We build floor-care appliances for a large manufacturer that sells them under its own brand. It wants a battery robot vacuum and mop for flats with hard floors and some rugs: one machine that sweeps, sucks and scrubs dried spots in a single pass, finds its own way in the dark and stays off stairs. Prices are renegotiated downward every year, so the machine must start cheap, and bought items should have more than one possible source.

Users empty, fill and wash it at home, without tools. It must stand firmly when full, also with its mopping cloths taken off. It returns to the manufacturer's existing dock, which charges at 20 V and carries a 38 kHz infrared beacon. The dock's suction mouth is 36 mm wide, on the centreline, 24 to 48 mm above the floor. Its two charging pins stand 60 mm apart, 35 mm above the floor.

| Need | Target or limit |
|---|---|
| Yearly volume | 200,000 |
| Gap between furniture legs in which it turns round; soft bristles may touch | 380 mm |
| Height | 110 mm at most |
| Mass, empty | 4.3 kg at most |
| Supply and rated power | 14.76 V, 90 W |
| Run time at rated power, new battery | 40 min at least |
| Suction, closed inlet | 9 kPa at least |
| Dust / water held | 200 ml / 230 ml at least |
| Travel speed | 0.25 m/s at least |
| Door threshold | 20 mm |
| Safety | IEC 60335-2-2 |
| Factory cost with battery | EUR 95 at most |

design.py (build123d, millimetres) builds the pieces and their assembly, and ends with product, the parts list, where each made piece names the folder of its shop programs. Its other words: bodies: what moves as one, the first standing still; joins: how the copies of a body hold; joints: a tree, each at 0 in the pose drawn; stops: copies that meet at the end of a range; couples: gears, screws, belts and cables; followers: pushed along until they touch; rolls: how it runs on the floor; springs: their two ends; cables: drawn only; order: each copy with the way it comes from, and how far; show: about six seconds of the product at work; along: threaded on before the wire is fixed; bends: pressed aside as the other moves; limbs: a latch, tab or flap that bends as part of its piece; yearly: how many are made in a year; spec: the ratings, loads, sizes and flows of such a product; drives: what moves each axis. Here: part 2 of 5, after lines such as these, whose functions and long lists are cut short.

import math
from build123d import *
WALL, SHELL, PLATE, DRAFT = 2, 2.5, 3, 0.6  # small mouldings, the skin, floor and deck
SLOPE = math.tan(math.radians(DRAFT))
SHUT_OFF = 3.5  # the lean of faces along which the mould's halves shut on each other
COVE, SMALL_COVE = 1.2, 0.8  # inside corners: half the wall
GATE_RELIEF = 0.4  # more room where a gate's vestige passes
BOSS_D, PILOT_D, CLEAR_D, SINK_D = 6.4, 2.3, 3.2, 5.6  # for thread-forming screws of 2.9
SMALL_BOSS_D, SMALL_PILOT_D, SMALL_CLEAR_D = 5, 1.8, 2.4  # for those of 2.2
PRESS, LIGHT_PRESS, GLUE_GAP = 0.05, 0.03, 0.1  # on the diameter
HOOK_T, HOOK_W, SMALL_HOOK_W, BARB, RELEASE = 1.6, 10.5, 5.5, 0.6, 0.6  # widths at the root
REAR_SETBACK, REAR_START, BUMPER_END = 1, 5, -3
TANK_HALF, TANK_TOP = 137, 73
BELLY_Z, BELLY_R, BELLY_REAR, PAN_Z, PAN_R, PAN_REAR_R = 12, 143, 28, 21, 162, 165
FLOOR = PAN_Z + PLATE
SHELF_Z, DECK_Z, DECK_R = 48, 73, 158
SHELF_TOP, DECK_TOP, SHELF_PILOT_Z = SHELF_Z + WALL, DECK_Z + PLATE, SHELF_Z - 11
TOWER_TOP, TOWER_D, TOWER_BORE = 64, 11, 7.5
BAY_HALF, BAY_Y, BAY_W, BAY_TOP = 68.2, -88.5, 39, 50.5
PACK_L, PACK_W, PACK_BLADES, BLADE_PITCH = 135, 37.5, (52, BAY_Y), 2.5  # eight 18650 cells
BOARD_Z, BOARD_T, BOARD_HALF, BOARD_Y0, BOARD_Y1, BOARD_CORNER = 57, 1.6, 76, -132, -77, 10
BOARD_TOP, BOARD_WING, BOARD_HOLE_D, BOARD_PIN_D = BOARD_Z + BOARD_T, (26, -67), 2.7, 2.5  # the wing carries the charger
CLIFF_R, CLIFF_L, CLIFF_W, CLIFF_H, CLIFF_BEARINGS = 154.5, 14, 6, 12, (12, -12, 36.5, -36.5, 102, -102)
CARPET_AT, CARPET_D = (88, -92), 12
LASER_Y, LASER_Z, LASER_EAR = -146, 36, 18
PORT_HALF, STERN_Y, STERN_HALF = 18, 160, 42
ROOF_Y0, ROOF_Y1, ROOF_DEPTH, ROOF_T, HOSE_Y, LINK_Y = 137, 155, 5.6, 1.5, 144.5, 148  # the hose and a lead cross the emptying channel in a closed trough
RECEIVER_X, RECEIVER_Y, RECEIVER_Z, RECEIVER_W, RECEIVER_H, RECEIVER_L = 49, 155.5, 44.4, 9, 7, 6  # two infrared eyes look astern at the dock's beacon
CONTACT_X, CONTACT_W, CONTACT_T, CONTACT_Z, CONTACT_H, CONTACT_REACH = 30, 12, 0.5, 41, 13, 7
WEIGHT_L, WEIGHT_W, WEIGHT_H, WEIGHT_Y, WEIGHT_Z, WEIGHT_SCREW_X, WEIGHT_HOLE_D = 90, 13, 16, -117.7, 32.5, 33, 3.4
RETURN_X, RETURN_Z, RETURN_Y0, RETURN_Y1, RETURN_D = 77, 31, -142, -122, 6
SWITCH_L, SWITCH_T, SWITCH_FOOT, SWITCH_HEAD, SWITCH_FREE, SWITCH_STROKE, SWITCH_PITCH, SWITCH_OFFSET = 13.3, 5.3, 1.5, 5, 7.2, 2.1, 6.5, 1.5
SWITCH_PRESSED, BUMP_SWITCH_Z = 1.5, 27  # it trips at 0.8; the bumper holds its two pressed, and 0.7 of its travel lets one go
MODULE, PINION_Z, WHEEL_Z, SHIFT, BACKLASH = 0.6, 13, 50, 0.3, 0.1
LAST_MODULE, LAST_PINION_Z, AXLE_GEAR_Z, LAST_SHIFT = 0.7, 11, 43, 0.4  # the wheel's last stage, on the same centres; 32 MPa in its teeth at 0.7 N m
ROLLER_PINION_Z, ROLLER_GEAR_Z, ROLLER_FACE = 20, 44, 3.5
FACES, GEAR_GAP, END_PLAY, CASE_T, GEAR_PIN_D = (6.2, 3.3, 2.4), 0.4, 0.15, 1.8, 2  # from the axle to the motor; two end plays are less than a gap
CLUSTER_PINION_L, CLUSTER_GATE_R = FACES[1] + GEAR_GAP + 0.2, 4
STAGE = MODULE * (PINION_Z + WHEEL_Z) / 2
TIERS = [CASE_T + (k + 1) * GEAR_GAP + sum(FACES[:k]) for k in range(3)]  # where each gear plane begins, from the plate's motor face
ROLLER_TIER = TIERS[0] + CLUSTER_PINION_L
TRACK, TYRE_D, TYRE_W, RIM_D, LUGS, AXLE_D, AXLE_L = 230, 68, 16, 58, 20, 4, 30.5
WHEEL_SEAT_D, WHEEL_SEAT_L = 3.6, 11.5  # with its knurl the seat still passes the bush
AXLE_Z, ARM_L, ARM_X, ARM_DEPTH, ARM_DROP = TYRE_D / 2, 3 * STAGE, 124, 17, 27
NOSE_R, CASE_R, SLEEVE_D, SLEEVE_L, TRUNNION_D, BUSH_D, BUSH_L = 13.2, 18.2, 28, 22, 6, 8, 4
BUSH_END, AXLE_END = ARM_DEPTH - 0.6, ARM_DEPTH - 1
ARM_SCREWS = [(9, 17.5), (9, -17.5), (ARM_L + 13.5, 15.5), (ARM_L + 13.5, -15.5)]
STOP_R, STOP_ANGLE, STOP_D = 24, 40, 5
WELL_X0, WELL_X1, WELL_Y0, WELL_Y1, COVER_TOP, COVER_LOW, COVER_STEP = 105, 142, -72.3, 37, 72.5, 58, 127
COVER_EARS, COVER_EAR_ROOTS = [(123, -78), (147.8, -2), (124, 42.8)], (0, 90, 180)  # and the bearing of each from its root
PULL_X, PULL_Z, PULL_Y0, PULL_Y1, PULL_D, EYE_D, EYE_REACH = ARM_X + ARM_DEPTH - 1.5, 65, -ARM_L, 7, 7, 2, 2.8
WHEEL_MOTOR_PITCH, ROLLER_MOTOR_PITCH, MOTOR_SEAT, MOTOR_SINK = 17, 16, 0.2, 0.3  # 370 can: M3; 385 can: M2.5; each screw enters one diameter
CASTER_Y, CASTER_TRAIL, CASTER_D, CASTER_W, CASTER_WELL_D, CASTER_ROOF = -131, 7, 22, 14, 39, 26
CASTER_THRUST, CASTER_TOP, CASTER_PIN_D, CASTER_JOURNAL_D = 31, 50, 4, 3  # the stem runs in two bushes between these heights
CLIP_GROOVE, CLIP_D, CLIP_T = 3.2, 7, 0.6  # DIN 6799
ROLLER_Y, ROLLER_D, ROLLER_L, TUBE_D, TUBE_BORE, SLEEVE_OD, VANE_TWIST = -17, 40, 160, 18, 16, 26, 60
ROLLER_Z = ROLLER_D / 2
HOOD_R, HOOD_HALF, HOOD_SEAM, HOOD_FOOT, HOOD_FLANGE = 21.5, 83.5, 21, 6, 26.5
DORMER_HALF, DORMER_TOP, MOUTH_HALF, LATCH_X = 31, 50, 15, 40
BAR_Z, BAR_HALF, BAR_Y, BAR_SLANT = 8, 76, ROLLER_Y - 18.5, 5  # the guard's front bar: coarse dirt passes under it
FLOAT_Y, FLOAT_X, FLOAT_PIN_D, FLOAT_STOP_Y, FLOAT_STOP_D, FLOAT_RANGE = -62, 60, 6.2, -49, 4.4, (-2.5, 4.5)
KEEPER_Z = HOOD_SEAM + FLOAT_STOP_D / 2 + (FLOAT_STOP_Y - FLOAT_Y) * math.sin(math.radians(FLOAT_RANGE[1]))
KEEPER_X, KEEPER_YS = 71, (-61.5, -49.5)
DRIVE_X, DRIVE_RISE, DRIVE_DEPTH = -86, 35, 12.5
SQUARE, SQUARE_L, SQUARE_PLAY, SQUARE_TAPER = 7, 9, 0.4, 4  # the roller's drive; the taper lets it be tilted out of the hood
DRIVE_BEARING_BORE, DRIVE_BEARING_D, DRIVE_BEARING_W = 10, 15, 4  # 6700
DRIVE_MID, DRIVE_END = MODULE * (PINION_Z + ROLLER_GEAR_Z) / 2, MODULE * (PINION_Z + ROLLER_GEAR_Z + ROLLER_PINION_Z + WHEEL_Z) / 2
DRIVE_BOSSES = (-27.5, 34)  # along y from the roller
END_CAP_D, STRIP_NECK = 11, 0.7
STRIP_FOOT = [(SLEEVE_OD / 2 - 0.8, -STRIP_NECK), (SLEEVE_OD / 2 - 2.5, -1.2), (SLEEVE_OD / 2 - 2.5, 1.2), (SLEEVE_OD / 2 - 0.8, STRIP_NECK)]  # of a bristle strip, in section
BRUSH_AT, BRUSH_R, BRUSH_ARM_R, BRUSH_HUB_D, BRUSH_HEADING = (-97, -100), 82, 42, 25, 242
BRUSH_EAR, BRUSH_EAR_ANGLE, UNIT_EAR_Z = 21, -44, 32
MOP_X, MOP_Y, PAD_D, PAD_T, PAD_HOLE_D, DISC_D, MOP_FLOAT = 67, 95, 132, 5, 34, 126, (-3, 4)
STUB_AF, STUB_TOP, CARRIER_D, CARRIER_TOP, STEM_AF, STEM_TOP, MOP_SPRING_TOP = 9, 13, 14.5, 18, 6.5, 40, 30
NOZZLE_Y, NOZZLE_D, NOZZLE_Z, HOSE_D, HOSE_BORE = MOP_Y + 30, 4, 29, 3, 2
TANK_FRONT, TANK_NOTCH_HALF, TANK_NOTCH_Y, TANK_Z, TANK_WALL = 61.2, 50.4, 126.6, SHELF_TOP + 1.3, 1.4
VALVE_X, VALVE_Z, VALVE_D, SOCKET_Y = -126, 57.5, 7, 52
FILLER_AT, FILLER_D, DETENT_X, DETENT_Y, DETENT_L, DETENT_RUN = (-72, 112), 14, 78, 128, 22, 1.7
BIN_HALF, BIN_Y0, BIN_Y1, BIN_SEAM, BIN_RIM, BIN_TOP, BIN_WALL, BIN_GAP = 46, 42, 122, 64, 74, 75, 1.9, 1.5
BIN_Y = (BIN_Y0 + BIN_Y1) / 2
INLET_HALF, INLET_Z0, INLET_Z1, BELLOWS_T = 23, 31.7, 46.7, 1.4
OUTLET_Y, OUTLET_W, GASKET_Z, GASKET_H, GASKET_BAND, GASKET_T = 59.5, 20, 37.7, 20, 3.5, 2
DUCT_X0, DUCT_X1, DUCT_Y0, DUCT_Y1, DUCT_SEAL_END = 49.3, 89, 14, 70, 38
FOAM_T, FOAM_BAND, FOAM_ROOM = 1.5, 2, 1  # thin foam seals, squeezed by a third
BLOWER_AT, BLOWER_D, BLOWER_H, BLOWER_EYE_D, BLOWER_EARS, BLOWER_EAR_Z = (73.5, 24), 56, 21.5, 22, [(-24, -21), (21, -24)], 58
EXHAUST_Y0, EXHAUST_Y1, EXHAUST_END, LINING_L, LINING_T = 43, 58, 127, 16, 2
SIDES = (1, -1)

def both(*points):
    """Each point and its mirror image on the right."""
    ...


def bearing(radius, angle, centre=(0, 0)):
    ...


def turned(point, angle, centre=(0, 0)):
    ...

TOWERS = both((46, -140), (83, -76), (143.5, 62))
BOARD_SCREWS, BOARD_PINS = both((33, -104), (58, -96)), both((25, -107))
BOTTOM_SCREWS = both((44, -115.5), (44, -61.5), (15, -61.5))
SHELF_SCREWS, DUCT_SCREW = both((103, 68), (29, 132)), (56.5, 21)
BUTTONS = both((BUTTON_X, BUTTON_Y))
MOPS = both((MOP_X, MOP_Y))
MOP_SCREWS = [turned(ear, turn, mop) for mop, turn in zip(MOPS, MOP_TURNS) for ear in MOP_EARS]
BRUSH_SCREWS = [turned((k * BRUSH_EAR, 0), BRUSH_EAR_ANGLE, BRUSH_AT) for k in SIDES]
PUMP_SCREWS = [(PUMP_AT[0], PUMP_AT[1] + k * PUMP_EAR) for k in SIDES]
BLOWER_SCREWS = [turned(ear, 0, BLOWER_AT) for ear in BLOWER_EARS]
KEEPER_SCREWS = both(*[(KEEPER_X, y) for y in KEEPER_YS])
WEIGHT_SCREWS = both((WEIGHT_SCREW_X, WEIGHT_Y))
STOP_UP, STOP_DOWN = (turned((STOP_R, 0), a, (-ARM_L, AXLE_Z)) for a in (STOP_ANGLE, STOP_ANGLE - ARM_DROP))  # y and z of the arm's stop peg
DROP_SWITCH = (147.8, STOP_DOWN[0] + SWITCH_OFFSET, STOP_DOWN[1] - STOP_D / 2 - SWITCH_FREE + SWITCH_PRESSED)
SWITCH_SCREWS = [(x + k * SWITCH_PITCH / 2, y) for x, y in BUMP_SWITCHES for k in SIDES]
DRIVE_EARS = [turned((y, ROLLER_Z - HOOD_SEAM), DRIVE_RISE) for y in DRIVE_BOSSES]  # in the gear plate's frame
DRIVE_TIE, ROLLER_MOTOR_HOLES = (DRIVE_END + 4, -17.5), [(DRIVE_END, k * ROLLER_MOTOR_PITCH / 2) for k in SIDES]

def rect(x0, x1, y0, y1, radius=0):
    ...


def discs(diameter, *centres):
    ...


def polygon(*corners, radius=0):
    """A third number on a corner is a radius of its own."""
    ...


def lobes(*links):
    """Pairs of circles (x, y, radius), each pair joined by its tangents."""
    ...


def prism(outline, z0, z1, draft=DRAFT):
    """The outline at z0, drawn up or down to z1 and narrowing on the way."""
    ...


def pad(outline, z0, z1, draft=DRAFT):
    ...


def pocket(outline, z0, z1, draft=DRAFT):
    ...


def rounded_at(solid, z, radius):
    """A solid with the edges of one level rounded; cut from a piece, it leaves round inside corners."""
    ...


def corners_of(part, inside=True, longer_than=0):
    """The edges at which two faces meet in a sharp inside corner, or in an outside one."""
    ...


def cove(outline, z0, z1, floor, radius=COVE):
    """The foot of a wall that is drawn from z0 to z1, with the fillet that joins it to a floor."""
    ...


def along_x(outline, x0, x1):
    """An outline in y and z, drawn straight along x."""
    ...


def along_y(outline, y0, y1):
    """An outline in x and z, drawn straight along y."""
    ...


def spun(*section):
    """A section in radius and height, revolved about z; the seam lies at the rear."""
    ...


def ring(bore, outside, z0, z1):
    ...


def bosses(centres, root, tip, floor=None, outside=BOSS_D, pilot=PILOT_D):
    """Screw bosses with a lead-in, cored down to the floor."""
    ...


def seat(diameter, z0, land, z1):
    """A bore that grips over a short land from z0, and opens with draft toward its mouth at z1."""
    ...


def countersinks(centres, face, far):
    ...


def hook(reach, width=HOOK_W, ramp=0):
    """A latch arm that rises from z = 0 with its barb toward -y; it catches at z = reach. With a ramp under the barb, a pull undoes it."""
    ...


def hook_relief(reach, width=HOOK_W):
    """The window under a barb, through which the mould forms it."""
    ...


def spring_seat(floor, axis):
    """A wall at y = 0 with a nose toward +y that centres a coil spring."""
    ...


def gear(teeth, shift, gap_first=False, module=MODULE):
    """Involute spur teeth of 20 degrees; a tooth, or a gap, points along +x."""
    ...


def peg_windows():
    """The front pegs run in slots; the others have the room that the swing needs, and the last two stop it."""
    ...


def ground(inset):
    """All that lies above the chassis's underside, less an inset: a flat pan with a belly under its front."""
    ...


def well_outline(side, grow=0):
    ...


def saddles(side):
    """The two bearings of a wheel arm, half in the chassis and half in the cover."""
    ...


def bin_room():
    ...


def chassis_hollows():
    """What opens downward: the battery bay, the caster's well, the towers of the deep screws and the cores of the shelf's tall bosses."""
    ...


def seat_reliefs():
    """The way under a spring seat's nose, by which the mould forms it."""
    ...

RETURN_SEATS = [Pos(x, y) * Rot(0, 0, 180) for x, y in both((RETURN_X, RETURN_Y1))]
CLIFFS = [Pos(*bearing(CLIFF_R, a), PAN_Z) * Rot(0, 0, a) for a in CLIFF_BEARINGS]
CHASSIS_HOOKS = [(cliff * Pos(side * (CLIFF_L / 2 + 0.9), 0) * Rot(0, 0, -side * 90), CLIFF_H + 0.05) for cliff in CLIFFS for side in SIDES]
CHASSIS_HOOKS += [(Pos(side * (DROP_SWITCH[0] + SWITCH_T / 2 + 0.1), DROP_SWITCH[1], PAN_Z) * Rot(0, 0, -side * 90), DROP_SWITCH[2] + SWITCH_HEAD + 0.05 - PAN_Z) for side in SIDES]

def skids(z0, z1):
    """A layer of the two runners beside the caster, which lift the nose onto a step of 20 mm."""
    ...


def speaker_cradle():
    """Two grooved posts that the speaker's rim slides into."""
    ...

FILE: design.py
def roof_section(inset):
    """The trough's outside in y and z, or the room in it; hair slides off its slopes."""
    z, end = SHELF_Z - ROOF_DEPTH + inset, 1.35 * inset
    run = 0.9 * (SHELF_Z - z)
    radius = SMALL_COVE + ROOF_T - inset
    return polygon((ROOF_Y0 + end, SHELF_Z), (ROOF_Y0 + end + run, z, radius), (ROOF_Y1 - end - run, z, radius), (ROOF_Y1 - end, SHELF_Z))


def make_channel_roof():
    with BuildPart() as roof:
        add(along_x(roof_section(0) - roof_section(ROOF_T), -PORT_HALF - 2.2, PORT_HALF + 2.2))
    return roof.part

def make_chassis():
    root, pan, shell, belly = BELLY_Z + 0.5, PAN_Z + 0.5, 2.3, BELLY_Z + PLATE
    wells = [well_outline(side, SHELL + 0.3) for side in SIDES]
    bay = rect(-BAY_HALF - PLATE, BAY_HALF + PLATE, BAY_Y - BAY_W / 2 - PLATE, BAY_Y + BAY_W / 2 + PLATE, 4.5)
    duct, duct_room = rect(BIN_HALF + 1.2, DUCT_X1 + shell, DUCT_Y0 - shell, DUCT_Y1 + shell, 4), rect(DUCT_X0, DUCT_X1, DUCT_Y0, DUCT_Y1, 2)
    bin_well = rect(-BIN_HALF - 3.6, BIN_HALF + 3.6, BIN_Y0 - 3.6, BIN_Y1 + 3.6, 6)
    channel = rect(-PORT_HALF - shell, PORT_HALF + shell, BIN_Y1, STERN_Y + 3.5)
    on_belly, on_pan = (prism(flat, root, SHELF_Z, 0) for flat in (rect(-200, 200, -200, BELLY_REAR - 7), discs(2 * PAN_R - 10) - (discs(2 * BELLY_R) & rect(-200, 200, -200, BELLY_REAR + 1.5))))
    with BuildPart() as chassis:
        # walls, towers and bosses that rise from the belly or the pan
        for side, well in zip(SIDES, wells):
            pad(well, root, AXLE_Z)
            for outline, top in ((rect(side * BAY_HALF, side * (WELL_X0 + 2), -75.6, -73.8), 30), (rect(side * 45.2, side * 47, -138, BAY_Y), 36), (rect(side * 29.1, side * 30.9, BAY_Y, -48), FLOOR)):
                pad(outline, root, top)
            pad(rect(side * (FLOAT_X + 2), side * (FLOAT_X + 5), BAY_Y + BAY_W / 2 + 1, FLOAT_STOP_Y + 5), root, KEEPER_Z)
        pad(bay, root, BAY_TOP + PLATE)
        pad(discs(CASTER_WELL_D + 2 * WALL, (0, CASTER_Y)), root, CASTER_ROOF + WALL)
        pad(discs(TOWER_D, *TOWERS), root, TOWER_TOP)
        pad(duct, root, SHELF_Z)
        for outline in (*wells, bay, duct):
            add(cove(outline, root, SHELF_Z, belly) & on_belly)
        for outline in (*wells, duct):
            add(cove(outline, root, SHELF_Z, FLOOR) & on_pan)
        pad(discs(CARPET_D + 3.6, CARPET_AT), root, BELLY_Z + 5)
        bosses(both(*COVER_EARS), root, AXLE_Z, FLOOR)
        bosses(both((LASER_EAR, LASER_Y)), root, LASER_Z, FLOOR + 2)
        bosses(BRUSH_SCREWS, root, UNIT_EAR_Z, FLOOR - 0.5)
        bosses(KEEPER_SCREWS, root, KEEPER_Z, BELLY_Z + SHELL)
        bosses(WEIGHT_SCREWS, root, WEIGHT_Z, BELLY_Z + SHELL)
        pad(discs(BOSS_D + 0.2, *BOTTOM_SCREWS), root, PAN_Z)
        pad(discs(4.8, *SWITCH_SCREWS), root, BUMP_SWITCH_Z)
        add(ground(1), mode=Mode.INTERSECT)
        add(skids(BELLY_Z, FLOOR) - ground(1))
        # the floor
        outline = discs(2 * PAN_R) + (discs(2 * PAN_REAR_R) & rect(-200, 200, REAR_START + 3.5, 200))
        add((ground(0) - ground(PLATE)) & prism(outline, BELLY_Z, FLOOR, 0))
        # the room in the blower's duct
        room = (prism(duct_room, SHELF_Z, root) & ground(PLATE)).solid()
        add(room.fillet(COVE, [edge for edge in room.edges() if abs(edge.center().Z - FLOOR) < 0.01 and edge.center().Y > DUCT_Y1 - 1]), mode=Mode.SUBTRACT)
        pocket(rect(BIN_HALF, DUCT_X1 + 5, DUCT_Y0 - 5, DUCT_Y1 + 5) - rect(0, DUCT_X0 + 0.7, DUCT_SEAL_END, 100), SHELF_Z, SHELF_Z - FOAM_ROOM, 0)
        bosses([DUCT_SCREW], belly - 1, SHELF_Z, SHELF_PILOT_Z, BOSS_D - 0.6)
        # bin well, emptying channel and stern
        pad(bin_well, pan, SHELF_Z)
        pad(channel, pan, SHELF_Z)
        add(cove(bin_well, pan, SHELF_Z, FLOOR))
        add(cove(channel, pan, SHELF_Z, FLOOR) & prism(rect(-50, 50, BIN_Y1, STERN_Y - 1), pan, SHELF_Z, 0))
        pad(rect(-STERN_HALF, STERN_HALF, STERN_Y - shell, STERN_Y - 0.2), pan, SHELF_Z)
        for side in SIDES:  # the rear wall under the shelf's edge
            add(spun((PAN_R - 3, pan), (PAN_R + 1.5, pan), (PAN_R + 1.2, SHELF_Z), (PAN_R - 1.2, SHELF_Z), (PAN_R - 1.5, FLOOR, COVE), (PAN_R - 3, FLOOR))
                & prism(rect(side * (STERN_HALF - 3), side * 200, 70, 200), pan, SHELF_Z))
        add(bin_room(), mode=Mode.SUBTRACT)
        rib = polygon((-BIN_HALF - 2.5, pan), (0.35 - BIN_HALF, pan), (0.1 - BIN_HALF, SHELF_Z - 6), (-BIN_HALF - BIN_GAP, SHELF_Z - 0.5), (-BIN_HALF - 2.5, SHELF_Z - 0.5))
        for y in (OUTLET_Y - OUTLET_W / 2, OUTLET_Y + OUTLET_W / 2):  # ribs that press the bin against its outlet gasket
            add(along_y(rib, y - 2, y + 2) & prism(rect(-100, 0, y - 1, y + 1), pan, SHELF_Z))
        add(rounded_at(prism(rect(-PORT_HALF, PORT_HALF, BIN_Y1 + 3.4, STERN_Y + 7), SHELF_Z, FLOOR), FLOOR, COVE), mode=Mode.SUBTRACT)
        pocket(rect(-PORT_HALF, PORT_HALF, BIN_Y1, BIN_Y1 + 5), SHELF_Z, GASKET_Z - GASKET_H / 2)
        pocket(rect(BIN_HALF, BIN_HALF + 5, OUTLET_Y - OUTLET_W / 2, OUTLET_Y + OUTLET_W / 2), SHELF_Z, GASKET_Z - GASKET_H / 2)
        pocket(rect(-INLET_HALF - BELLOWS_T - 0.25, INLET_HALF + BELLOWS_T + 0.25, BIN_Y0 - 5, BIN_Y0), SHELF_Z, INLET_Z0 - BELLOWS_T)
        add(along_x(roof_section(0), -PORT_HALF - 3, PORT_HALF + 3), mode=Mode.SUBTRACT)
        for side in SIDES:
            x = side * RECEIVER_X
            pocket(rect(x - RECEIVER_W / 2 - 0.15, x + RECEIVER_W / 2 + 0.15, RECEIVER_Y - 8, STERN_Y), SHELF_Z, RECEIVER_Z - RECEIVER_H / 2)
            pocket(rect(side * (CONTACT_X - CONTACT_W / 2 - 0.3), side * (CONTACT_X + CONTACT_W / 2 + 0.3), STERN_Y - 3, STERN_Y + 1), SHELF_Z, CONTACT_Z - 0.5)
        bosses(SHELF_SCREWS, pan, SHELF_Z, SHELF_PILOT_Z, BOSS_D - 0.6)
        bosses(MOP_SCREWS + PUMP_SCREWS, pan, UNIT_EAR_Z, FLOOR - 0.5)
        bosses(both((CONTACT_X, STERN_Y - CONTACT_REACH)), pan, CONTACT_Z, FLOOR)
        bosses(BOARD_SCREWS, BAY_TOP + 1, BOARD_Z, pilot=2, floor=BAY_TOP + 1)  # closed toward the cells
        pad(discs(4, *BUTTONS, *BOARD_PINS), BAY_TOP + 1, BOARD_Z, 1.5)  # carry the board under the buttons, and its two locating pins
        pad(discs(BOARD_PIN_D - 0.12, *BOARD_PINS), BOARD_Z, BOARD_TOP, 0)
        pad(discs(BOARD_PIN_D - 0.12, *BOARD_PINS), BOARD_TOP, BOARD_TOP + 1, 25)
        pad(discs(BUSH_D + 5, (0, CASTER_Y)), CASTER_ROOF + 1, CASTER_TOP)
        add(speaker_cradle())
        with Locations(*RETURN_SEATS):
            add(spring_seat(pan, RETURN_Z))
            add(seat_reliefs(), mode=Mode.SUBTRACT)
        # wheel wells with their saddles, lower stops and switch pockets
        for side in SIDES:
            x, y, z = side * DROP_SWITCH[0], DROP_SWITCH[1], DROP_SWITCH[2] - SWITCH_FOOT
            pad(rect(side * (WELL_X1 + 0.1), side * (WELL_X1 + 2), STOP_DOWN[0] - 3, STOP_DOWN[0] + 3), AXLE_Z, STOP_DOWN[1] - STOP_D / 2, 0)
            pad(rect(side * (WELL_X1 + 1), x + side * SWITCH_T / 2, y - SWITCH_L / 2 - 1.9, y + SWITCH_L / 2 + 1.9), pan, z + 2.8)
            pocket(rect(x - side * (SWITCH_T / 2 + 0.1), x + side * SWITCH_T, y - SWITCH_L / 2 - 0.1, y + SWITCH_L / 2 + 0.1), z + 2.8, z, 0)
            pocket(rect(x - side * (SWITCH_T / 2 - 0.3), x + side * SWITCH_T, y - 5, y + 5), z, FLOOR)
            pocket(well_outline(side), AXLE_Z, BELLY_Z - 1)
            add(saddles(side), mode=Mode.SUBTRACT)
            # saddles for the roller hood's pivot and stop pins
            x0, x1 = side * (FLOAT_X + 1), side * (FLOAT_X + 6)
            pocket(rect(x0, x1, FLOAT_Y - FLOAT_PIN_D / 2 - 0.2, FLOAT_Y + FLOAT_PIN_D / 2 + 0.2), KEEPER_Z, HOOD_SEAM)
            add(along_x(discs(FLOAT_PIN_D + 0.3, (FLOAT_Y, HOOD_SEAM)), x0, x1), mode=Mode.SUBTRACT)
            pocket(rect(x0, x1, FLOAT_STOP_Y - FLOAT_STOP_D / 2 - 0.5, FLOAT_STOP_Y + FLOAT_STOP_D / 2 + 0.5), KEEPER_Z, HOOD_SEAM - FLOAT_STOP_D / 2 + (FLOAT_STOP_Y - FLOAT_Y) * math.sin(math.radians(FLOAT_RANGE[0])))
        with Locations(*TOWERS[2:4]):  # collars that centre the top shell over the buttons
            add(spun((BOSS_D / 2 + 0.08, TOWER_TOP), (4.9, TOWER_TOP), (4.85, TOWER_TOP + 2.2), (BOSS_D / 2 + 0.6, TOWER_TOP + 2.2), (BOSS_D / 2 + 0.1, TOWER_TOP + 1.4)))
        add(chassis_hollows(), mode=Mode.SUBTRACT)
        # openings
        opening = rect(DRIVE_X - 1, HOOD_HALF + 7.5, ROLLER_Y - 25, ROLLER_Y + 25, 2) + rect(DRIVE_X - DRIVE_DEPTH - 1, DRIVE_X + 10, ROLLER_Y - 25, ROLLER_Y + DRIVE_BOSSES[1] + 4.5, 2)
        for side in SIDES:
            opening += rect(side * (LATCH_X - 6), side * (LATCH_X + 6), ROLLER_Y - 29.7, ROLLER_Y + 29.7, 1)
        pocket(opening, BELLY_Z + PLATE, BELLY_Z, 0)
        pocket(discs(CARPET_D + GLUE_GAP, CARPET_AT), BELLY_Z + 5, BELLY_Z, 0)
        pocket(discs(PILOT_D, *BOTTOM_SCREWS), PAN_Z, BELLY_Z, 0)
        pocket(discs(CLEAR_D, *TOWERS), TOWER_TOP, TOWER_TOP - WALL, 0)
        with Locations((0, CASTER_Y)):  # the stem's bushes are pressed in against shoulders, one from each end
            pocket(discs(BUSH_D + 1.2), CASTER_ROOF, CASTER_THRUST)
            seat(BUSH_D - 2 * PRESS, CASTER_THRUST + BUSH_L, 2.8, CASTER_THRUST)
            pocket(discs(BUSH_D - 1.4), CASTER_THRUST + BUSH_L, CASTER_TOP - BUSH_L)
            seat(BUSH_D - 2 * PRESS, CASTER_TOP - BUSH_L, 2.8, CASTER_TOP)
        pocket(discs(1.6, *SWITCH_SCREWS), BUMP_SWITCH_Z, BUMP_SWITCH_Z - 4.8, 1)
        with Locations(PACK_BLADES):
            pocket(rect(-7.3, 7.3, -2.5, 2.5), BAY_TOP + PLATE, BAY_TOP)
        pocket(discs(CARRIER_D + 1.5, *MOPS), FLOOR, PAN_Z, 0)
        pocket(discs(10, BRUSH_AT), FLOOR, PAN_Z, 0)
        pocket(discs(12, (0, BIN_Y)), FLOOR, FLOOR - 0.5, 0)  # clears the gate under the bin
        pocket(discs(NOZZLE_D + GLUE_GAP, *both((MOP_X, NOZZLE_Y))), FLOOR, PAN_Z, 0)
        pocket(peg_windows(), FLOOR, PAN_Z, 0)
        with Locations(*CLIFFS):
            pocket(rect(-CLIFF_L / 2 - 0.15, CLIFF_L / 2 + 0.15, -CLIFF_W / 2 - 0.15, CLIFF_W / 2 + 0.15, 1), 0, PLATE, 0)
        add([place * hook(reach, SMALL_HOOK_W) for place, reach in CHASSIS_HOOKS])
        add([place * hook_relief(reach, SMALL_HOOK_W) for place, reach in CHASSIS_HOOKS], mode=Mode.SUBTRACT)
    return chassis.part


def make_bottom_cover():
    outline = discs(2 * (BELLY_R - 10)) & rect(-WELL_X0 + 2, WELL_X0 - 2, -200, ROLLER_Y - 39, 6)
    with BuildPart() as cover:
        pad(outline - discs(CASTER_WELL_D + 1, (0, CASTER_Y)) - discs(64, BRUSH_AT) - discs(CARPET_D + 16, CARPET_AT) - discs(TOWER_BORE + 1, *TOWERS), BELLY_Z, BELLY_Z - SHELL, 0)
        with Locations((0, 0.4)):  # set back, so that no edge catches
            add(skids(0, BELLY_Z))
        countersinks(BOTTOM_SCREWS, BELLY_Z - SHELL, BELLY_Z)
    return cover.part


def make_counterweight():
    """A steel bar that drops in between the battery bay, the caster's tower and two ribs."""
    with BuildPart() as weight:
        pad(rect(-WEIGHT_L / 2, WEIGHT_L / 2, -WEIGHT_W / 2, WEIGHT_W / 2), 0, WEIGHT_H, 0)
        pocket(discs(WEIGHT_HOLE_D, *both((WEIGHT_SCREW_X, 0))), 0, WEIGHT_H, 0)
    return weight.part


def make_shelf():
    """Roofs the ducts and the mop drives; carries the blower and the tank."""
    rear, root = WELL_Y1 + 3.3, SHELF_Z + 1
    outline = discs(2 * (PAN_R + 1.3)) & (rect(-TANK_HALF, TANK_HALF, rear, 200) + rect(-BIN_HALF - 6, BIN_HALF + 6, BIN_Y0 - 3.8, 100, 3) + rect(BIN_HALF - 2, 100, -5, 100, 4))
    walls = [rect(-BIN_HALF - 3.5, BIN_HALF + 3.5, BIN_Y0 - 3.5, BIN_Y1 + 3.5, 6), rect(VALVE_X + 12, EXHAUST_END, EXHAUST_Y1, EXHAUST_Y1 + 2.1), rect(WELL_X0 - 1, EXHAUST_END, EXHAUST_Y0 - 2, EXHAUST_Y0)]
    with BuildPart() as shelf:
        pad(outline - rect(-101, -55, 30, EXHAUST_Y1 - 1, 3), SHELF_Z, SHELF_TOP, 0)  # leads go down through the bay on the right
        for wall in walls:
            pad(wall, root, DECK_Z - 0.1)
            add(cove(wall, root, DECK_Z, SHELF_TOP, SMALL_COVE) & prism(outline, SHELF_Z, DECK_Z, 0))
        add(bin_room(), mode=Mode.SUBTRACT)
        pocket(rect(-BIN_HALF - 5, BIN_HALF + 5, BIN_Y - 9.5, BIN_Y + 9.5), DECK_Z, BIN_SEAM - 5)  # room for the bin's latches
        bosses(BLOWER_SCREWS, root, BLOWER_EAR_Z, SHELF_Z)
        fillet(corners_of(shelf.part, longer_than=20), SMALL_COVE - 0.1)
        for x in (DETENT_X, -DETENT_X):  # sprung tongues that latch the tank; a pull of 15 N frees it
            pocket(rect(x - 6.3, x + 6.3, DETENT_Y - DETENT_L, DETENT_Y + 4.3) - rect(x - 5, x + 5, 0, DETENT_Y + 3), SHELF_TOP, SHELF_Z, 0)
            add(along_x(polygon((DETENT_Y - 0.65 - DETENT_RUN, SHELF_TOP), (DETENT_Y + 3, SHELF_TOP), (DETENT_Y + 0.4, TANK_Z - 0.1), (DETENT_Y - 0.65, TANK_Z - 0.1)), x - 5, x + 5))
            pad(rect(x - 1, x + 1, EXHAUST_Y1 + 1, TANK_FRONT), root, VALVE_Z)  # and ribs that stop it
        pocket(discs(BLOWER_EYE_D - 2, BLOWER_AT), SHELF_TOP, SHELF_Z, 0)
        pocket(discs(VALVE_D + GLUE_GAP, (VALVE_X, SOCKET_Y)), SHELF_TOP, SHELF_Z, 0)
        countersinks([*SHELF_SCREWS, DUCT_SCREW], SHELF_TOP, SHELF_Z)
    return shelf.part


def make_charging_contact():
    """An angle: the tab lies on z = 0, the face that meets the dock hangs at y = CONTACT_REACH."""
    t, reach = CONTACT_T, CONTACT_REACH
    with BuildSketch() as section:
        add(polygon((-4.5, 0), (reach, 0), (reach, t - CONTACT_H), (reach + t, t - CONTACT_H), (reach + t, t), (-4.5, t)))
        fillet(section.vertices().sort_by_distance((reach + t, t, 0))[0], 2 * t)
        fillet(section.vertices().sort_by_distance((reach, 0, 0))[0], t)
    with BuildPart() as contact:
        add(along_x(section.sketch, -CONTACT_W / 2, CONTACT_W / 2))
        pocket(discs(CLEAR_D), 0, t, 0)
    return contact.part


# ---------------------------------------------------------------- wheel modules
# An arm's frame: the pivot is the z axis, z points outboard from the motor's face, the axle lies at x = ARM_L.

GEAR_PINS, GEAR_PIN_L, ROLLER_PIN_L, PIN_FOOT, PIN_SLOT = [(STAGE, 0), (2 * STAGE, 0)], 16, 14, 0.2, 0.5
WHEEL_MOTOR_HOLES = [(0, k * WHEEL_MOTOR_PITCH / 2) for k in SIDES]


def arm_outline(nose):
    middle, axle = (STAGE, 0, CASE_R), (ARM_L, 0, CASE_R)
    return lobes(((0, 0, nose), middle), (middle, axle), *[((x, y, 2.9), (STAGE if x < STAGE else ARM_L, 0, 11)) for x, y in ARM_SCREWS])


def make_arm_plate():
    collar = WELL_X0 + 0.3 - ARM_X
    with BuildPart() as plate:
        pad(arm_outline(SLEEVE_D / 2 + 1), 0, CASE_T, 0)
        pad(discs(SLEEVE_D + 2), 0, collar, 1)
        pad(discs(SLEEVE_D + 0.1), collar, -SLEEVE_L, 1)
        pocket(discs(25.3), -SLEEVE_L, 0, 1)  # the 24.4 mm motor can
        pad(discs(BUSH_D + 3.4, (ARM_L, 0)), 0, CASE_T - BUSH_L, 0)
        pad(discs(4.8, GEAR_PINS[0]), CASE_T, TIERS[2] - CLUSTER_PINION_L - END_PLAY)
        pad(discs(4.8, GEAR_PINS[1]), CASE_T, TIERS[0] - END_PLAY, 0)  # thrust faces for the cluster gears
        pad(discs(4.8, *GEAR_PINS), 0, -1, 0)  # the pins stand in blind holes
        pocket(discs(BUSH_D - PRESS, (ARM_L, 0)), CASE_T - BUSH_L, CASE_T, 0)
        pocket(discs(GEAR_PIN_D - PRESS, GEAR_PINS[0]) + discs(GEAR_PIN_D + 0.05, GEAR_PINS[1]), PIN_FOOT, TIERS[1], 0)
        pocket(discs(6.5), 0, CASE_T, 0)
        pad(discs(5.8, *WHEEL_MOTOR_HOLES), CASE_T, CASE_T + MOTOR_SEAT, 0)
        pocket(discs(CLEAR_D, *WHEEL_MOTOR_HOLES), 0, CASE_T + MOTOR_SEAT, 0)
        pocket(discs(SMALL_CLEAR_D, *ARM_SCREWS), 0, CASE_T, 0)
    return plate.part


def arm_lug():
    """A lever with a tongue whose eye takes the spring's hook."""
    height = PULL_Z - AXLE_Z
    return polygon((0, 3), (0, height + 4.5), (-5, height + 4.5), (-11, 3), radius=1) + rect(-2, EYE_REACH, height - EYE_D, height + EYE_D, 0.8)


def arm_room():
    inner, roof = CASE_R - CASE_T, ARM_DEPTH - CASE_T
    return rounded_at(prism(lobes(((0, 0, NOSE_R - 1.7), (STAGE, 0, inner)), ((STAGE, 0, inner), (ARM_L, 0, inner))), CASE_T, roof), roof, SMALL_COVE)


def make_left_arm_case():
    roof, peg = ARM_DEPTH - CASE_T, turned((STOP_R, 0), STOP_ANGLE)
    with BuildSketch() as pin_seats:
        with Locations(GEAR_PINS[0]):  # a slot along the arm: it bears the tooth load, and leaves the pins' distance to the plate
            SlotCenterToCenter(PIN_SLOT, GEAR_PIN_D + 0.05)
        with Locations(GEAR_PINS[1]):
            Circle((GEAR_PIN_D - LIGHT_PRESS) / 2)
    with BuildPart() as case:
        pad(arm_outline(NOSE_R), CASE_T, ARM_DEPTH)
        pad(arm_lug(), ARM_DEPTH - 3, ARM_DEPTH, 0)
        add(arm_room(), mode=Mode.SUBTRACT)
        pocket(discs(2 * CLUSTER_GATE_R + 3.2, GEAR_PINS[0]) - discs(2 * CLUSTER_GATE_R - 3.2, GEAR_PINS[0]), roof, roof + GATE_RELIEF, 0)  # the first cluster's gate runs in it
        pad(discs(4.9, GEAR_PINS[1]), roof, TIERS[1] + FACES[1] + END_PLAY, 1.5)
        pad(discs(BUSH_D + 3.4, (ARM_L, 0)), roof, BUSH_END - BUSH_L, 1.5)
        fillet(corners_of(case.part, longer_than=30).filter_by_position(Axis.Z, roof - 0.1, roof + 0.1), SMALL_COVE)
        pad(discs(4.8, *GEAR_PINS) + discs(BUSH_D + 3.4, (ARM_L, 0)), ARM_DEPTH, ARM_DEPTH + 0.5, 0)
        pad(discs(TRUNNION_D + 3), ARM_DEPTH, WELL_X1 - ARM_X - 0.3, 0)
        pad(discs(TRUNNION_D + 0.05), ARM_DEPTH, ARM_DEPTH + 4.5, 1)
        pad(discs(STOP_D + 0.06, peg), ARM_DEPTH, ARM_DEPTH + 8.2, 1)
        pocket(discs(2.8), ARM_DEPTH + 4.5, ARM_DEPTH, 1)
        pocket(discs(2.2, peg), ARM_DEPTH + 8.2, ARM_DEPTH + 3, 1)
        pocket(discs(EYE_D, (0.1, PULL_Z - AXLE_Z)), ARM_DEPTH, ARM_DEPTH - 3, 0)
        with Locations((ARM_L, 0)):
            seat(BUSH_D - PRESS, BUSH_END, 2, BUSH_END - BUSH_L)  # blind: the bush cannot walk out
        pocket(pin_seats.sketch, TIERS[1], PIN_FOOT + GEAR_PIN_L + 0.05, 0)
        pocket(discs(SMALL_PILOT_D + 0.04, *ARM_SCREWS), CASE_T, roof - 3, 0.7)
    return case.part


def make_right_arm_case():
    with BuildPart() as case:
        add(make_left_arm_case().mirror(Plane.XZ))
    return case.part


def make_wheel_pinion():
    with BuildPart() as pinion:
        pad(gear(PINION_Z, SHIFT), 0, FACES[2] + 0.6, 0)
        pad(discs(6), 0, -4)
        pocket(discs(2 - PRESS), -4, FACES[2] + 0.6, 0)
    return pinion.part


def cluster(face, pinion, length):
    with BuildPart() as gears:
        pad(gear(WHEEL_Z, -SHIFT, True), 0, face, 0)
        pad(pinion, face, face + length, 0)
        pocket(discs(24) - discs(11), 0, face - 1.8, 0)
        pocket(discs(GEAR_PIN_D + 0.15), 0, face + length, 0)
    return gears.part


def make_cluster_gear():
    return cluster(FACES[2], gear(PINION_Z, SHIFT), CLUSTER_PINION_L)


def make_output_cluster():
    return cluster(FACES[1], gear(LAST_PINION_Z, LAST_SHIFT, module=LAST_MODULE), TIERS[1] - TIERS[0])


def make_axle_gear():
    hub = BUSH_END - BUSH_L - END_PLAY - TIERS[0]
    with BuildPart() as wheel:
        pad(gear(AXLE_GEAR_Z, -LAST_SHIFT, module=LAST_MODULE), 0, FACES[0], 0)
        pad(discs(6.4), FACES[0], hub)
        pocket(discs(23.5) - discs(10), 0, FACES[0] - 2.6, 2)
        seat(AXLE_D - 2 * PRESS, 0, 7, hub)
    return wheel.part


def axle_section():
    r, step, edge = (AXLE_D - 0.02) / 2, WHEEL_SEAT_D / 2, 0.4
    return [(0, 0), (step - edge, 0), (step, edge), (step, WHEEL_SEAT_L), (r, WHEEL_SEAT_L + edge), (r, AXLE_L - edge), (r - edge, AXLE_L), (0, AXLE_L)]


def make_axle():
    """Knurled under the gear and on the thinner seat of the wheel; it enters the plate's bush with that seat first."""
    with BuildPart() as axle:
        add(spun(*axle_section()))
    return axle.part


def make_wheel():
    half, rim = TYRE_W / 2, RIM_D / 2
    hub = ARM_X + CASE_T - BUSH_L - 0.3 - TRACK / 2
    with BuildPart() as wheel:
        add(spun((0, -half + 1), (4.1, -half + 1), (4.2, -1), (rim - 2.2, -1), (rim - 2.05, -half), (rim - 0.1, -half), (rim, -1), (rim + 1.2, -1), (rim + 1.2, 1), (rim, 1),
                 (rim - 0.1, half), (rim - 2.05, half), (rim - 2.2, 1), (8, 1), (7.9, half), (6.5, half), (6.4, 1), (4.2, 1), (4.1, hub), (0, hub)))  # the ring round the bush keeps hair out
        with PolarLocations(0, 6):
            pad(rect(3.5, rim - 1.5, -0.7, 0.7), 0, -half + 2)
        pocket(discs(9, *[bearing(18, 60 * k) for k in range(6)]), -1, 1, 0)
        seat(WHEEL_SEAT_D - 1.6 * PRESS, -half + 2.5, 8.5, hub)
    return wheel.part


def make_tyre():
    half, rim, tread = TYRE_W / 2, RIM_D / 2, TYRE_D / 2
    with BuildPart() as tyre:
        add(spun((rim - 0.1, -half), (tread - 0.12, -half), (tread, 0), (tread - 0.12, half), (rim - 0.1, half), (rim, 1), (rim + 1.2, 1), (rim + 1.2, -1), (rim, -1)))
        for side in SIDES:  # two staggered rows of grooves
            with PolarLocations(0, LUGS, start_angle=side * 90 / LUGS):
                pocket(rect(tread - 2, tread + 1, -1.9, 1.9), side * half, side * 0.6, 1)
    return tyre.part


def cover_shape(inset):
    """The wheel cover's outside, or the room within it: high over the tyre, low over the gears."""
    with BuildPart() as shape:
        pad(well_outline(1, SHELL + 0.05 - inset), AXLE_Z, COVER_TOP - inset)
        pocket(rect(COVER_STEP - inset, 200, -200, 200), COVER_TOP, COVER_LOW - inset)
        add(along_x(polygon((14 - 0.4 * inset, COVER_TOP - inset), (48 - 0.4 * inset, COVER_TOP - 30 - inset), (48, COVER_TOP)), 0, 200), mode=Mode.SUBTRACT)
        fillet(corners_of(shape.part), COVE + inset)
        fillet(corners_of(shape.part, inside=False).filter_by_position(Axis.Z, AXLE_Z + 1, COVER_TOP + 1), SMALL_COVE if inset else 2 * COVE)
    return shape.part


def cover_notches():
    """Open below: the saddles, the way of the stop peg and the relief under the spring's eye."""
    return [*saddles(1), prism(rect(WELL_X1 - 2, WELL_X1 + 4.5, STOP_UP[0] - 5, STOP_DOWN[0] + 5), AXLE_Z, STOP_UP[1] + STOP_D / 2 + 0.5, SHUT_OFF),
            prism(rect(PULL_X - 2.2, PULL_X + 2.2, PULL_Y1 - EYE_REACH - 0.8, PULL_Y1 + 0.6), COVER_LOW - SHELL - 1, PULL_Z - EYE_D, SHUT_OFF)]


def cover_eye():
    return along_x(discs(EYE_D, (PULL_Y1 - 0.1, PULL_Z)), PULL_X - 1.6, PULL_X + 40)

def make_left_wheel_cover():
    with BuildPart() as cover:
        add(cover_shape(0))
        pad(lobes(*[((*ear, BOSS_D / 2 + 0.6), (*bearing(-10, way, ear), 10)) for ear, way in zip(COVER_EARS, COVER_EAR_ROOTS)]), AXLE_Z, AXLE_Z + PLATE, 1)
        pad(rect(PULL_X - 1.6, PULL_X + 1.6, PULL_Y1 - 0.1, PULL_Y1 + 8), COVER_LOW - 1, PULL_Z + 3.5)
        pad(rect(PULL_X - 1.4, PULL_X + 1.4, PULL_Y1 - EYE_REACH, PULL_Y1 + 1), PULL_Z - EYE_D, PULL_Z + EYE_D, 1)
        add(cover_shape(SHELL), mode=Mode.SUBTRACT)
        pad(rect(COVER_STEP, WELL_X1 + 1, -3, 0), COVER_LOW - 1, AXLE_Z + CASE_R)  # the arm's upper stop, over the axle
        add([*cover_notches(), cover_eye()], mode=Mode.SUBTRACT)
        pocket(rect(PULL_X - 2.1, PULL_X + 2.1, -ARM_L - 9, -ARM_L + 15), COVER_LOW, COVER_LOW - SHELL, 0)  # the arm's lug comes through
        pocket(discs(CLEAR_D + 0.1, *COVER_EARS), AXLE_Z + PLATE, AXLE_Z, 1)
    return cover.part


def make_right_wheel_cover():
    with BuildPart() as cover:
        add(make_left_wheel_cover().mirror(Plane.YZ))
    return cover.part


def make_spring(outside, wire, length):
    with BuildPart() as spring:
        add(ring(outside - 2 * wire, outside, 0, length))
    return spring.part


WHEEL_SPRING = (PULL_D, 0.7, PULL_Y1 - PULL_Y0)  # outside, wire, fitted length
BUMPER_SPRING = (RETURN_D, 0.5, RETURN_Y1 - RETURN_Y0)
MOP_SPRING = (10, 0.6, MOP_SPRING_TOP - CARRIER_TOP)


def make_wheel_spring():
    return make_spring(*WHEEL_SPRING)


def make_bumper_spring():
    return make_spring(*BUMPER_SPRING)


def make_mop_spring():
    return make_spring(*MOP_SPRING)


# ---------------------------------------------------------------- caster

CASTER_PLATE = CASTER_ROOF - 2.5
CHEEK_X = (CASTER_W / 2 + 0.4, CASTER_W / 2 + 3.2)


STEM_GROOVE_Z = CASTER_TOP + 0.3


def caster_keyhole():
    """In y and z: the pin clicks in from below past a sprung leg, and a pull of some 25 N on the wheel takes it out for cleaning."""
    y, z, r = CASTER_TRAIL, CASTER_D / 2, CASTER_JOURNAL_D / 2
    throat = r - 0.35
    mouth = polygon((y - throat, z), (y - throat, z - 1.6), (y - r - 0.6, z - 4.1), (y + r + 0.6, z - 4.1), (y + throat, z - 1.6), (y + throat, z))
    return discs(2 * r + 0.05, (y, z)) + mouth + rect(y + 0.5, y + r + 0.025, z, PAN_Z - 2.5)


def make_caster_fork():
    r = CASTER_WELL_D / 2 - 1.5
    with BuildPart() as fork:
        add(spun((r - 1.7, PAN_Z - 2), (r - 0.1, PAN_Z - 2), (r, CASTER_PLATE + WALL), (0, CASTER_PLATE + WALL), (0, CASTER_PLATE), (r - 1.8, CASTER_PLATE)))
        for side in SIDES:
            pad(rect(side * CHEEK_X[0], side * CHEEK_X[1], -3, CASTER_TRAIL + 3.9, 0.8), CASTER_PLATE, CASTER_D / 2 - 4)
        pad(discs(BUSH_D), CASTER_PLATE + WALL, CASTER_THRUST)  # its end bears on the lower bush
        seat(AXLE_D - 2 * PRESS, CASTER_THRUST, 7, CASTER_PLATE)
        add(along_x(caster_keyhole(), -12, 12), mode=Mode.SUBTRACT)
    return fork.part


def caster_stem_section(groove=True):
    r, top, under = (AXLE_D - 0.02) / 2, STEM_GROOVE_Z + 2.2, CASTER_PLATE - 1
    notch = [(r, STEM_GROOVE_Z), (CLIP_GROOVE / 2, STEM_GROOVE_Z), (CLIP_GROOVE / 2, STEM_GROOVE_Z + CLIP_T + 0.05), (r, STEM_GROOVE_Z + CLIP_T + 0.05)]
    return [(0, under), (3.2, under), (3.2, CASTER_PLATE), (r, CASTER_PLATE), *notch * groove, (r, top - 0.4), (r - 0.4, top), (0, top)]


def make_caster_stem():
    """Knurled under its head, in the fork's hub."""
    with BuildPart() as stem:
        add(spun(*caster_stem_section()))
    return stem.part


def caster_pin_section():
    half = [(CASTER_PIN_D / 2, CHEEK_X[0] - 0.3), (CASTER_JOURNAL_D / 2, CHEEK_X[0] - 0.05), (CASTER_JOURNAL_D / 2, CHEEK_X[1] - 0.3), (CASTER_JOURNAL_D / 2 - 0.3, CHEEK_X[1]), (0, CHEEK_X[1])]
    return [*[(r, -z) for r, z in half[::-1]], *half]


def make_caster_pin():
    """The wheel runs on its smooth body; its shoulders keep it between the cheeks."""
    with BuildPart() as pin:
        add(spun(*caster_pin_section()))
    return pin.part


def make_caster_wheel():
    r, half, bore = CASTER_D / 2, CASTER_W / 2, CASTER_PIN_D / 2 + 0.1
    with BuildPart() as wheel:
        with BuildSketch(Plane.XZ):
            with BuildLine():
                ThreePointArc((r - 1.6, -half), (r, 0), (r - 1.6, half))
                Polyline((r - 1.6, half), (r - 3, half), (r - 3.1, 1), (4, 1), (3.9, half), (bore, half), (bore, -half), (3.9, -half), (4, -1), (r - 3.1, -1), (r - 3, -half), (r - 1.6, -half))
            make_face()
        revolve(axis=Axis.Z)
    return wheel.part


# ---------------------------------------------------------------- roller module

def hood_shape(grow):
    """The room that the roller turns in, with the dormer that leads the air away; grown by a wall, the hood's outside."""
    r, half = HOOD_R + grow, HOOD_HALF + 1.1 * grow
    plan = rect(-half, half, ROLLER_Y - r, ROLLER_Y + r)
    with BuildPart() as shape:
        add(along_x(discs(2 * r - 0.02, (ROLLER_Y, ROLLER_Z + 0.5)), -100, 100) & prism(plan, HOOD_SEAM, DORMER_TOP))
        pad(rect(-DORMER_HALF - grow, DORMER_HALF + grow, ROLLER_Y - 6 - grow, ROLLER_Y + r), HOOD_SEAM, DORMER_TOP - WALL + grow)
        if grow:
            pad(plan, HOOD_SEAM, HOOD_FOOT)
        else:
            drop = (HOOD_SEAM - HOOD_FOOT) * SLOPE
            pad(rect(-half - drop, half + drop, ROLLER_Y - r - drop, ROLLER_Y + r + drop), HOOD_FOOT, HOOD_SEAM)
    return shape.part


def hood_notch():
    """Takes the roller's end cap from below."""
    r = END_CAP_D / 2 + 0.1
    return along_x(discs(2 * r, (ROLLER_Y, ROLLER_Z)) + polygon((ROLLER_Y - r, ROLLER_Z), (ROLLER_Y - r - 0.2, HOOD_FOOT), (ROLLER_Y + r + 0.2, HOOD_FOOT), (ROLLER_Y + r, ROLLER_Z)), HOOD_HALF - 1, HOOD_HALF + 2.6)


def hood_side_holes():
    """What the slide from the gear side forms."""
    return [along_x(discs(DRIVE_BEARING_D + 3.8, (ROLLER_Y, ROLLER_Z)), -HOOD_HALF + 0.4, -140), along_x(discs(SMALL_PILOT_D, *[(ROLLER_Y + y, HOOD_SEAM) for y in DRIVE_BOSSES]), DRIVE_X + 7.5, -140)]


SPIGOT_ROOT, SPIGOT_END, SPIGOT_STRETCH = ROLLER_Y + HOOD_R + 1, ROLLER_Y + HOOD_R + WALL + 5, 0.45  # the bellows is stretched over it


def hood_window():
    return Plane.XZ * prism(rect(-INLET_HALF + 1, INLET_HALF - 1, INLET_Z0 + 1, INLET_Z1 - 1, 1), -SPIGOT_END, 0.5 - ROLLER_Y - HOOD_R)


def bar_arch(grow):
    """The way in under the guard's front bar, in x and z; grown by a wall, the bar's top."""
    half, top, drop = BAR_HALF + grow / 4, BAR_Z + grow, BAR_Z - GUARD_Z + grow
    foot = half + BAR_SLANT * drop / (BAR_Z - GUARD_Z)
    return polygon((-foot, GUARD_Z), (foot, GUARD_Z), (half, top), (-half, top))


def make_roller_hood():
    with BuildPart() as hood:
        add(hood_shape(WALL))
        flange = rect(DRIVE_X + 0.5, HOOD_HALF + 1, ROLLER_Y - HOOD_FLANGE, ROLLER_Y + HOOD_FLANGE) + rect(DRIVE_X + 0.5, DRIVE_X + 9, ROLLER_Y, ROLLER_Y + DRIVE_BOSSES[1])
        pad(flange, HOOD_SEAM - 1, HOOD_SEAM + 1, 0)
        add(along_x(discs(SMALL_BOSS_D + 0.4, *[(ROLLER_Y + y, HOOD_SEAM) for y in DRIVE_BOSSES]), DRIVE_X, DRIVE_X + 9))
        half, rise = INLET_HALF + SPIGOT_STRETCH, SPIGOT_STRETCH
        add(Plane.XZ * prism(rect(-half, half, INLET_Z0 - rise, INLET_Z1 + rise, 2), -SPIGOT_ROOT, -SPIGOT_END))
        for side in SIDES:  # arms with their pivot and stop pins
            for way in SIDES:
                pad(rect(side * (FLOAT_X - 2), side * (FLOAT_X + 1.6), FLOAT_Y - 3.5, ROLLER_Y - HOOD_R - 0.5), HOOD_SEAM, HOOD_SEAM + way * 4.2)
            add(along_x(discs(FLOAT_PIN_D, (FLOAT_Y, HOOD_SEAM)) + discs(FLOAT_STOP_D, (FLOAT_STOP_Y, HOOD_SEAM)), side * FLOAT_X, side * (FLOAT_X + 5.5)))
        add(hood_shape(0), mode=Mode.SUBTRACT)
        with GridLocations(10, 0, 5, 1):  # the comb that strips hair from the roller
            pad(rect(-0.7, 0.7, ROLLER_Y - 4, ROLLER_Y + 3), DORMER_TOP - 1, ROLLER_D + 0.6)
        add([hood_notch(), *hood_side_holes(), hood_window(), along_y(bar_arch(WALL), ROLLER_Y - HOOD_R - 3, BAR_Y)], mode=Mode.SUBTRACT)
        long_corners = corners_of(hood.part, longer_than=60).filter_by(lambda edge: abs(edge.center().Z - HOOD_SEAM) > 0.5)
        fillet([edge for edge in long_corners if edge.center().Y < SPIGOT_ROOT or edge.center().Z < HOOD_SEAM], SMALL_COVE)
    return hood.part


GUARD_Z = HOOD_FOOT - WALL
BAR_TOP, BAR_FRONT, GUARD_CATCH = BAR_Z + WALL, ROLLER_Y - HOOD_FLANGE - 3.5, HOOD_SEAM + 0.9
GUARD_HOOKS = [(Pos(x, ROLLER_Y + way * (HOOD_FLANGE + 0.15), root) * Rot(0, 0, 90 - way * 90), GUARD_CATCH - root) for x in (LATCH_X, -LATCH_X) for way, root in zip(SIDES, (GUARD_Z, BAR_Z))]


def make_roller_guard():
    half, cap = HOOD_R + WALL, END_CAP_D / 2
    front, mouth = ROLLER_Y - half, ROLLER_L / 2 + 1
    outline = rect(DRIVE_X + 0.5, HOOD_HALF + 6.5, front, ROLLER_Y + half, 1)
    for side in SIDES:
        outline += rect(side * (LATCH_X - 8), side * (LATCH_X + 8), ROLLER_Y, ROLLER_Y + HOOD_FLANGE + 2.4, 1)
    with BuildPart() as guard:
        pad(outline - rect(-mouth, mouth, BAR_Y, ROLLER_Y + MOUTH_HALF), GUARD_Z, HOOD_FOOT, 0)
        pad(rect(HOOD_HALF + 0.2, HOOD_HALF + 2, ROLLER_Y - cap, ROLLER_Y + cap), HOOD_FOOT, ROLLER_Z - cap - 0.05)  # holds the end cap up
        pad(rect(HOOD_HALF + 4.5, HOOD_HALF + 6.4, ROLLER_Y - cap, ROLLER_Y + cap), HOOD_FOOT, ROLLER_Z - 1.5)  # and in, below its gate
        add(along_y(bar_arch(WALL), front, BAR_Y))
        pad(rect(-BAR_HALF, BAR_HALF, BAR_FRONT, front), BAR_Z, BAR_TOP, 0)
        add([place * hook(reach, ramp=RELEASE) for place, reach in GUARD_HOOKS])  # a pull on each side frees them
        add([place * hook_relief(reach) for place, reach in GUARD_HOOKS], mode=Mode.SUBTRACT)
        add(along_y(bar_arch(0), BAR_FRONT, BAR_Y), mode=Mode.SUBTRACT)
        add(along_x(polygon((BAR_FRONT, BAR_Z), (BAR_FRONT, BAR_TOP - 0.6), (BAR_FRONT + 3.2, BAR_Z)), -BAR_HALF, BAR_HALF), mode=Mode.SUBTRACT)  # larger crumbs lift the hood by this bevel
        runner = polygon((BAR_FRONT - 6.5, BAR_TOP), (BAR_FRONT - 6.5, BAR_TOP - 0.6), (BAR_FRONT + 0.5, GUARD_Z), (BAR_Y - 2.5, GUARD_Z), (BAR_Y, BAR_Z), (BAR_Y, BAR_TOP))
        for x in (side * (LATCH_X + k * 12) for side in SIDES for k in SIDES):  # runners that lift the hood over a step
            add(along_x(runner, x - 2, x + 2) & prism(rect(x - 1.1, x + 1.1, -100, 0), BAR_TOP, 0))
    return guard.part


SCRAPER_SECTION = [(0, 0), (6.5, 0), (6.5, -1.2), (1, -1.2), (-2, -3.7), (-2.9, -2.7)]


def make_scraper():
    with BuildPart() as lip:
        add(along_x(polygon(*SCRAPER_SECTION), -ROLLER_L / 2, ROLLER_L / 2))
    return lip.part


def make_pivot_keeper():
    pitch = (KEEPER_YS[1] - KEEPER_YS[0]) / 2
    with BuildPart() as keeper:
        pad(rect(FLOAT_X + 2.1 - KEEPER_X, 4, -pitch - 4, pitch + 4, 1.5), PLATE, 0, 1)
        pocket(discs(CLEAR_D + 0.1, (0, pitch), (0, -pitch)), 0, PLATE, 1)
    return keeper.part


# The gear side's frame: the roller is the z axis, z points outboard from the motor's face, the motor lies at x = DRIVE_END.

def drive_outline(grow, motor):
    middle = (DRIVE_MID, 0, CASE_R + grow)
    return lobes(((0, 0, 16 + grow), middle), (middle, (DRIVE_END, 0, motor + grow)))


def drive_ears():
    return lobes(((*DRIVE_EARS[0], 3), (0, 0, 8)), ((*DRIVE_EARS[1], 3), (DRIVE_MID, 0, 10)), ((*DRIVE_TIE, 3), (DRIVE_END, 0, 9)))


def make_roller_gear_plate():
    with BuildPart() as plate:
        pad(drive_outline(0, 14) + drive_ears(), 0, CASE_T, 0)
        pad(discs(DRIVE_BEARING_D + 3.4), 0, CASE_T - DRIVE_BEARING_W, 1)
        bosses([DRIVE_TIE], 0, -6.5, CASE_T, SMALL_BOSS_D, SMALL_PILOT_D)
        seat(DRIVE_BEARING_D + GLUE_GAP, CASE_T, 2.6, CASE_T - DRIVE_BEARING_W)  # 6700 bearing
        pocket(discs(GEAR_PIN_D + 0.05, (DRIVE_MID, 0)), 0, CASE_T, 0)
        pocket(discs(10.1, (DRIVE_END, 0)), 0, CASE_T, 0)
        pocket(discs(2.8, *ROLLER_MOTOR_HOLES), 0, CASE_T, 0)
        pocket(discs(5.4, *ROLLER_MOTOR_HOLES), CASE_T, CASE_T - MOTOR_SINK, 0)
        pocket(discs(SMALL_CLEAR_D, *DRIVE_EARS), 0, CASE_T, 0)
    return plate.part


def make_roller_gear_case():
    thrust = ROLLER_TIER + FACES[2] + 0.3
    with BuildPart() as case:
        pad(drive_outline(0, 12.8), CASE_T, DRIVE_DEPTH)
        pad(drive_ears(), CASE_T, CASE_T + WALL, 0)
        add(rounded_at(prism(drive_outline(-CASE_T, 12.8), CASE_T, DRIVE_DEPTH - CASE_T), DRIVE_DEPTH - CASE_T, SMALL_COVE), mode=Mode.SUBTRACT)
        pad(discs(5, (DRIVE_MID, 0)), DRIVE_DEPTH, PIN_FOOT + ROLLER_PIN_L + 1.2, 2)
        pad(discs(5, (DRIVE_MID, 0)), DRIVE_DEPTH - CASE_T, thrust, 0)
        pocket(discs(GEAR_PIN_D - LIGHT_PRESS, (DRIVE_MID, 0)), thrust, PIN_FOOT + ROLLER_PIN_L, 0)
        pocket(discs(SMALL_CLEAR_D, *DRIVE_EARS, DRIVE_TIE), CASE_T, CASE_T + WALL, 0)
    return case.part


def make_roller_pinion():
    with BuildPart() as pinion:
        pad(gear(ROLLER_PINION_Z, SHIFT), 0, ROLLER_FACE, 0)
        pad(discs(6.4), 0, -4)
        pocket(discs(2.3 - PRESS), -4, ROLLER_FACE, 0)
    return pinion.part


def make_roller_gear():
    shoulder = CASE_T - TIERS[0]
    root = shoulder - DRIVE_BEARING_W
    with BuildPart() as wheel:
        pad(gear(ROLLER_GEAR_Z, -SHIFT), 0, ROLLER_FACE, 0)
        pad(discs(DRIVE_BEARING_BORE + 1.6), 0, shoulder, 0)
        pad(discs(DRIVE_BEARING_BORE + PRESS), shoulder, root, 0)  # seat of the 6700 bearing
        pad(rect(-SQUARE / 2, SQUARE / 2, -SQUARE / 2, SQUARE / 2, 1), root, root - SQUARE_L, SQUARE_TAPER)
        pocket(discs(21) - discs(11), ROLLER_FACE, ROLLER_FACE - 1.5, 0)
        add(spun((0, ROLLER_FACE), (2.6, ROLLER_FACE), (2.4, root + 1.5), (1.4, root), (1.1, root - SQUARE_L + 3), (0, root - SQUARE_L + 3)), mode=Mode.SUBTRACT)
    return wheel.part


def make_roller_tube():
    with BuildPart() as tube:
        add(ring(TUBE_BORE, TUBE_D, -ROLLER_L / 2, ROLLER_L / 2))
    return tube.part


def chevron(section):
    """A section twisted from the roller's middle toward both ends, so that it gathers dirt to the middle."""
    half = Solid.extrude_linear_with_rotation(section.face(), (0, 0, 0), (0, 0, ROLLER_L / 2 - 1), VANE_TWIST)
    return half + half.mirror(Plane.XY)


def make_roller_sleeve():
    tip = ROLLER_D / 2 - 0.05
    with BuildPart() as sleeve:
        add(ring(TUBE_D, SLEEVE_OD, -ROLLER_L / 2, ROLLER_L / 2))
        with PolarLocations(0, 3, start_angle=-VANE_TWIST / 2):
            add(chevron(polygon((SLEEVE_OD / 2 - 1, -1), (tip, -0.6), (tip, 0.6), (SLEEVE_OD / 2 - 1, 1))))
        with PolarLocations(0, 3, start_angle=60 - VANE_TWIST / 2):  # dovetail grooves for the bristle strips
            add(chevron(polygon(*STRIP_FOOT, (SLEEVE_OD / 2 + 1, STRIP_NECK), (SLEEVE_OD / 2 + 1, -STRIP_NECK))), mode=Mode.SUBTRACT)
    return sleeve.part


PLUG_GRIP, PLUG_L = (TUBE_BORE - GLUE_GAP) / 2, 11
PLUG_OUTSIDE = [(0, 0), (SLEEVE_OD / 2, 0), (SLEEVE_OD / 2, WALL), (PLUG_GRIP, WALL), (PLUG_GRIP, WALL + 3), (PLUG_GRIP - 0.15, PLUG_L)]
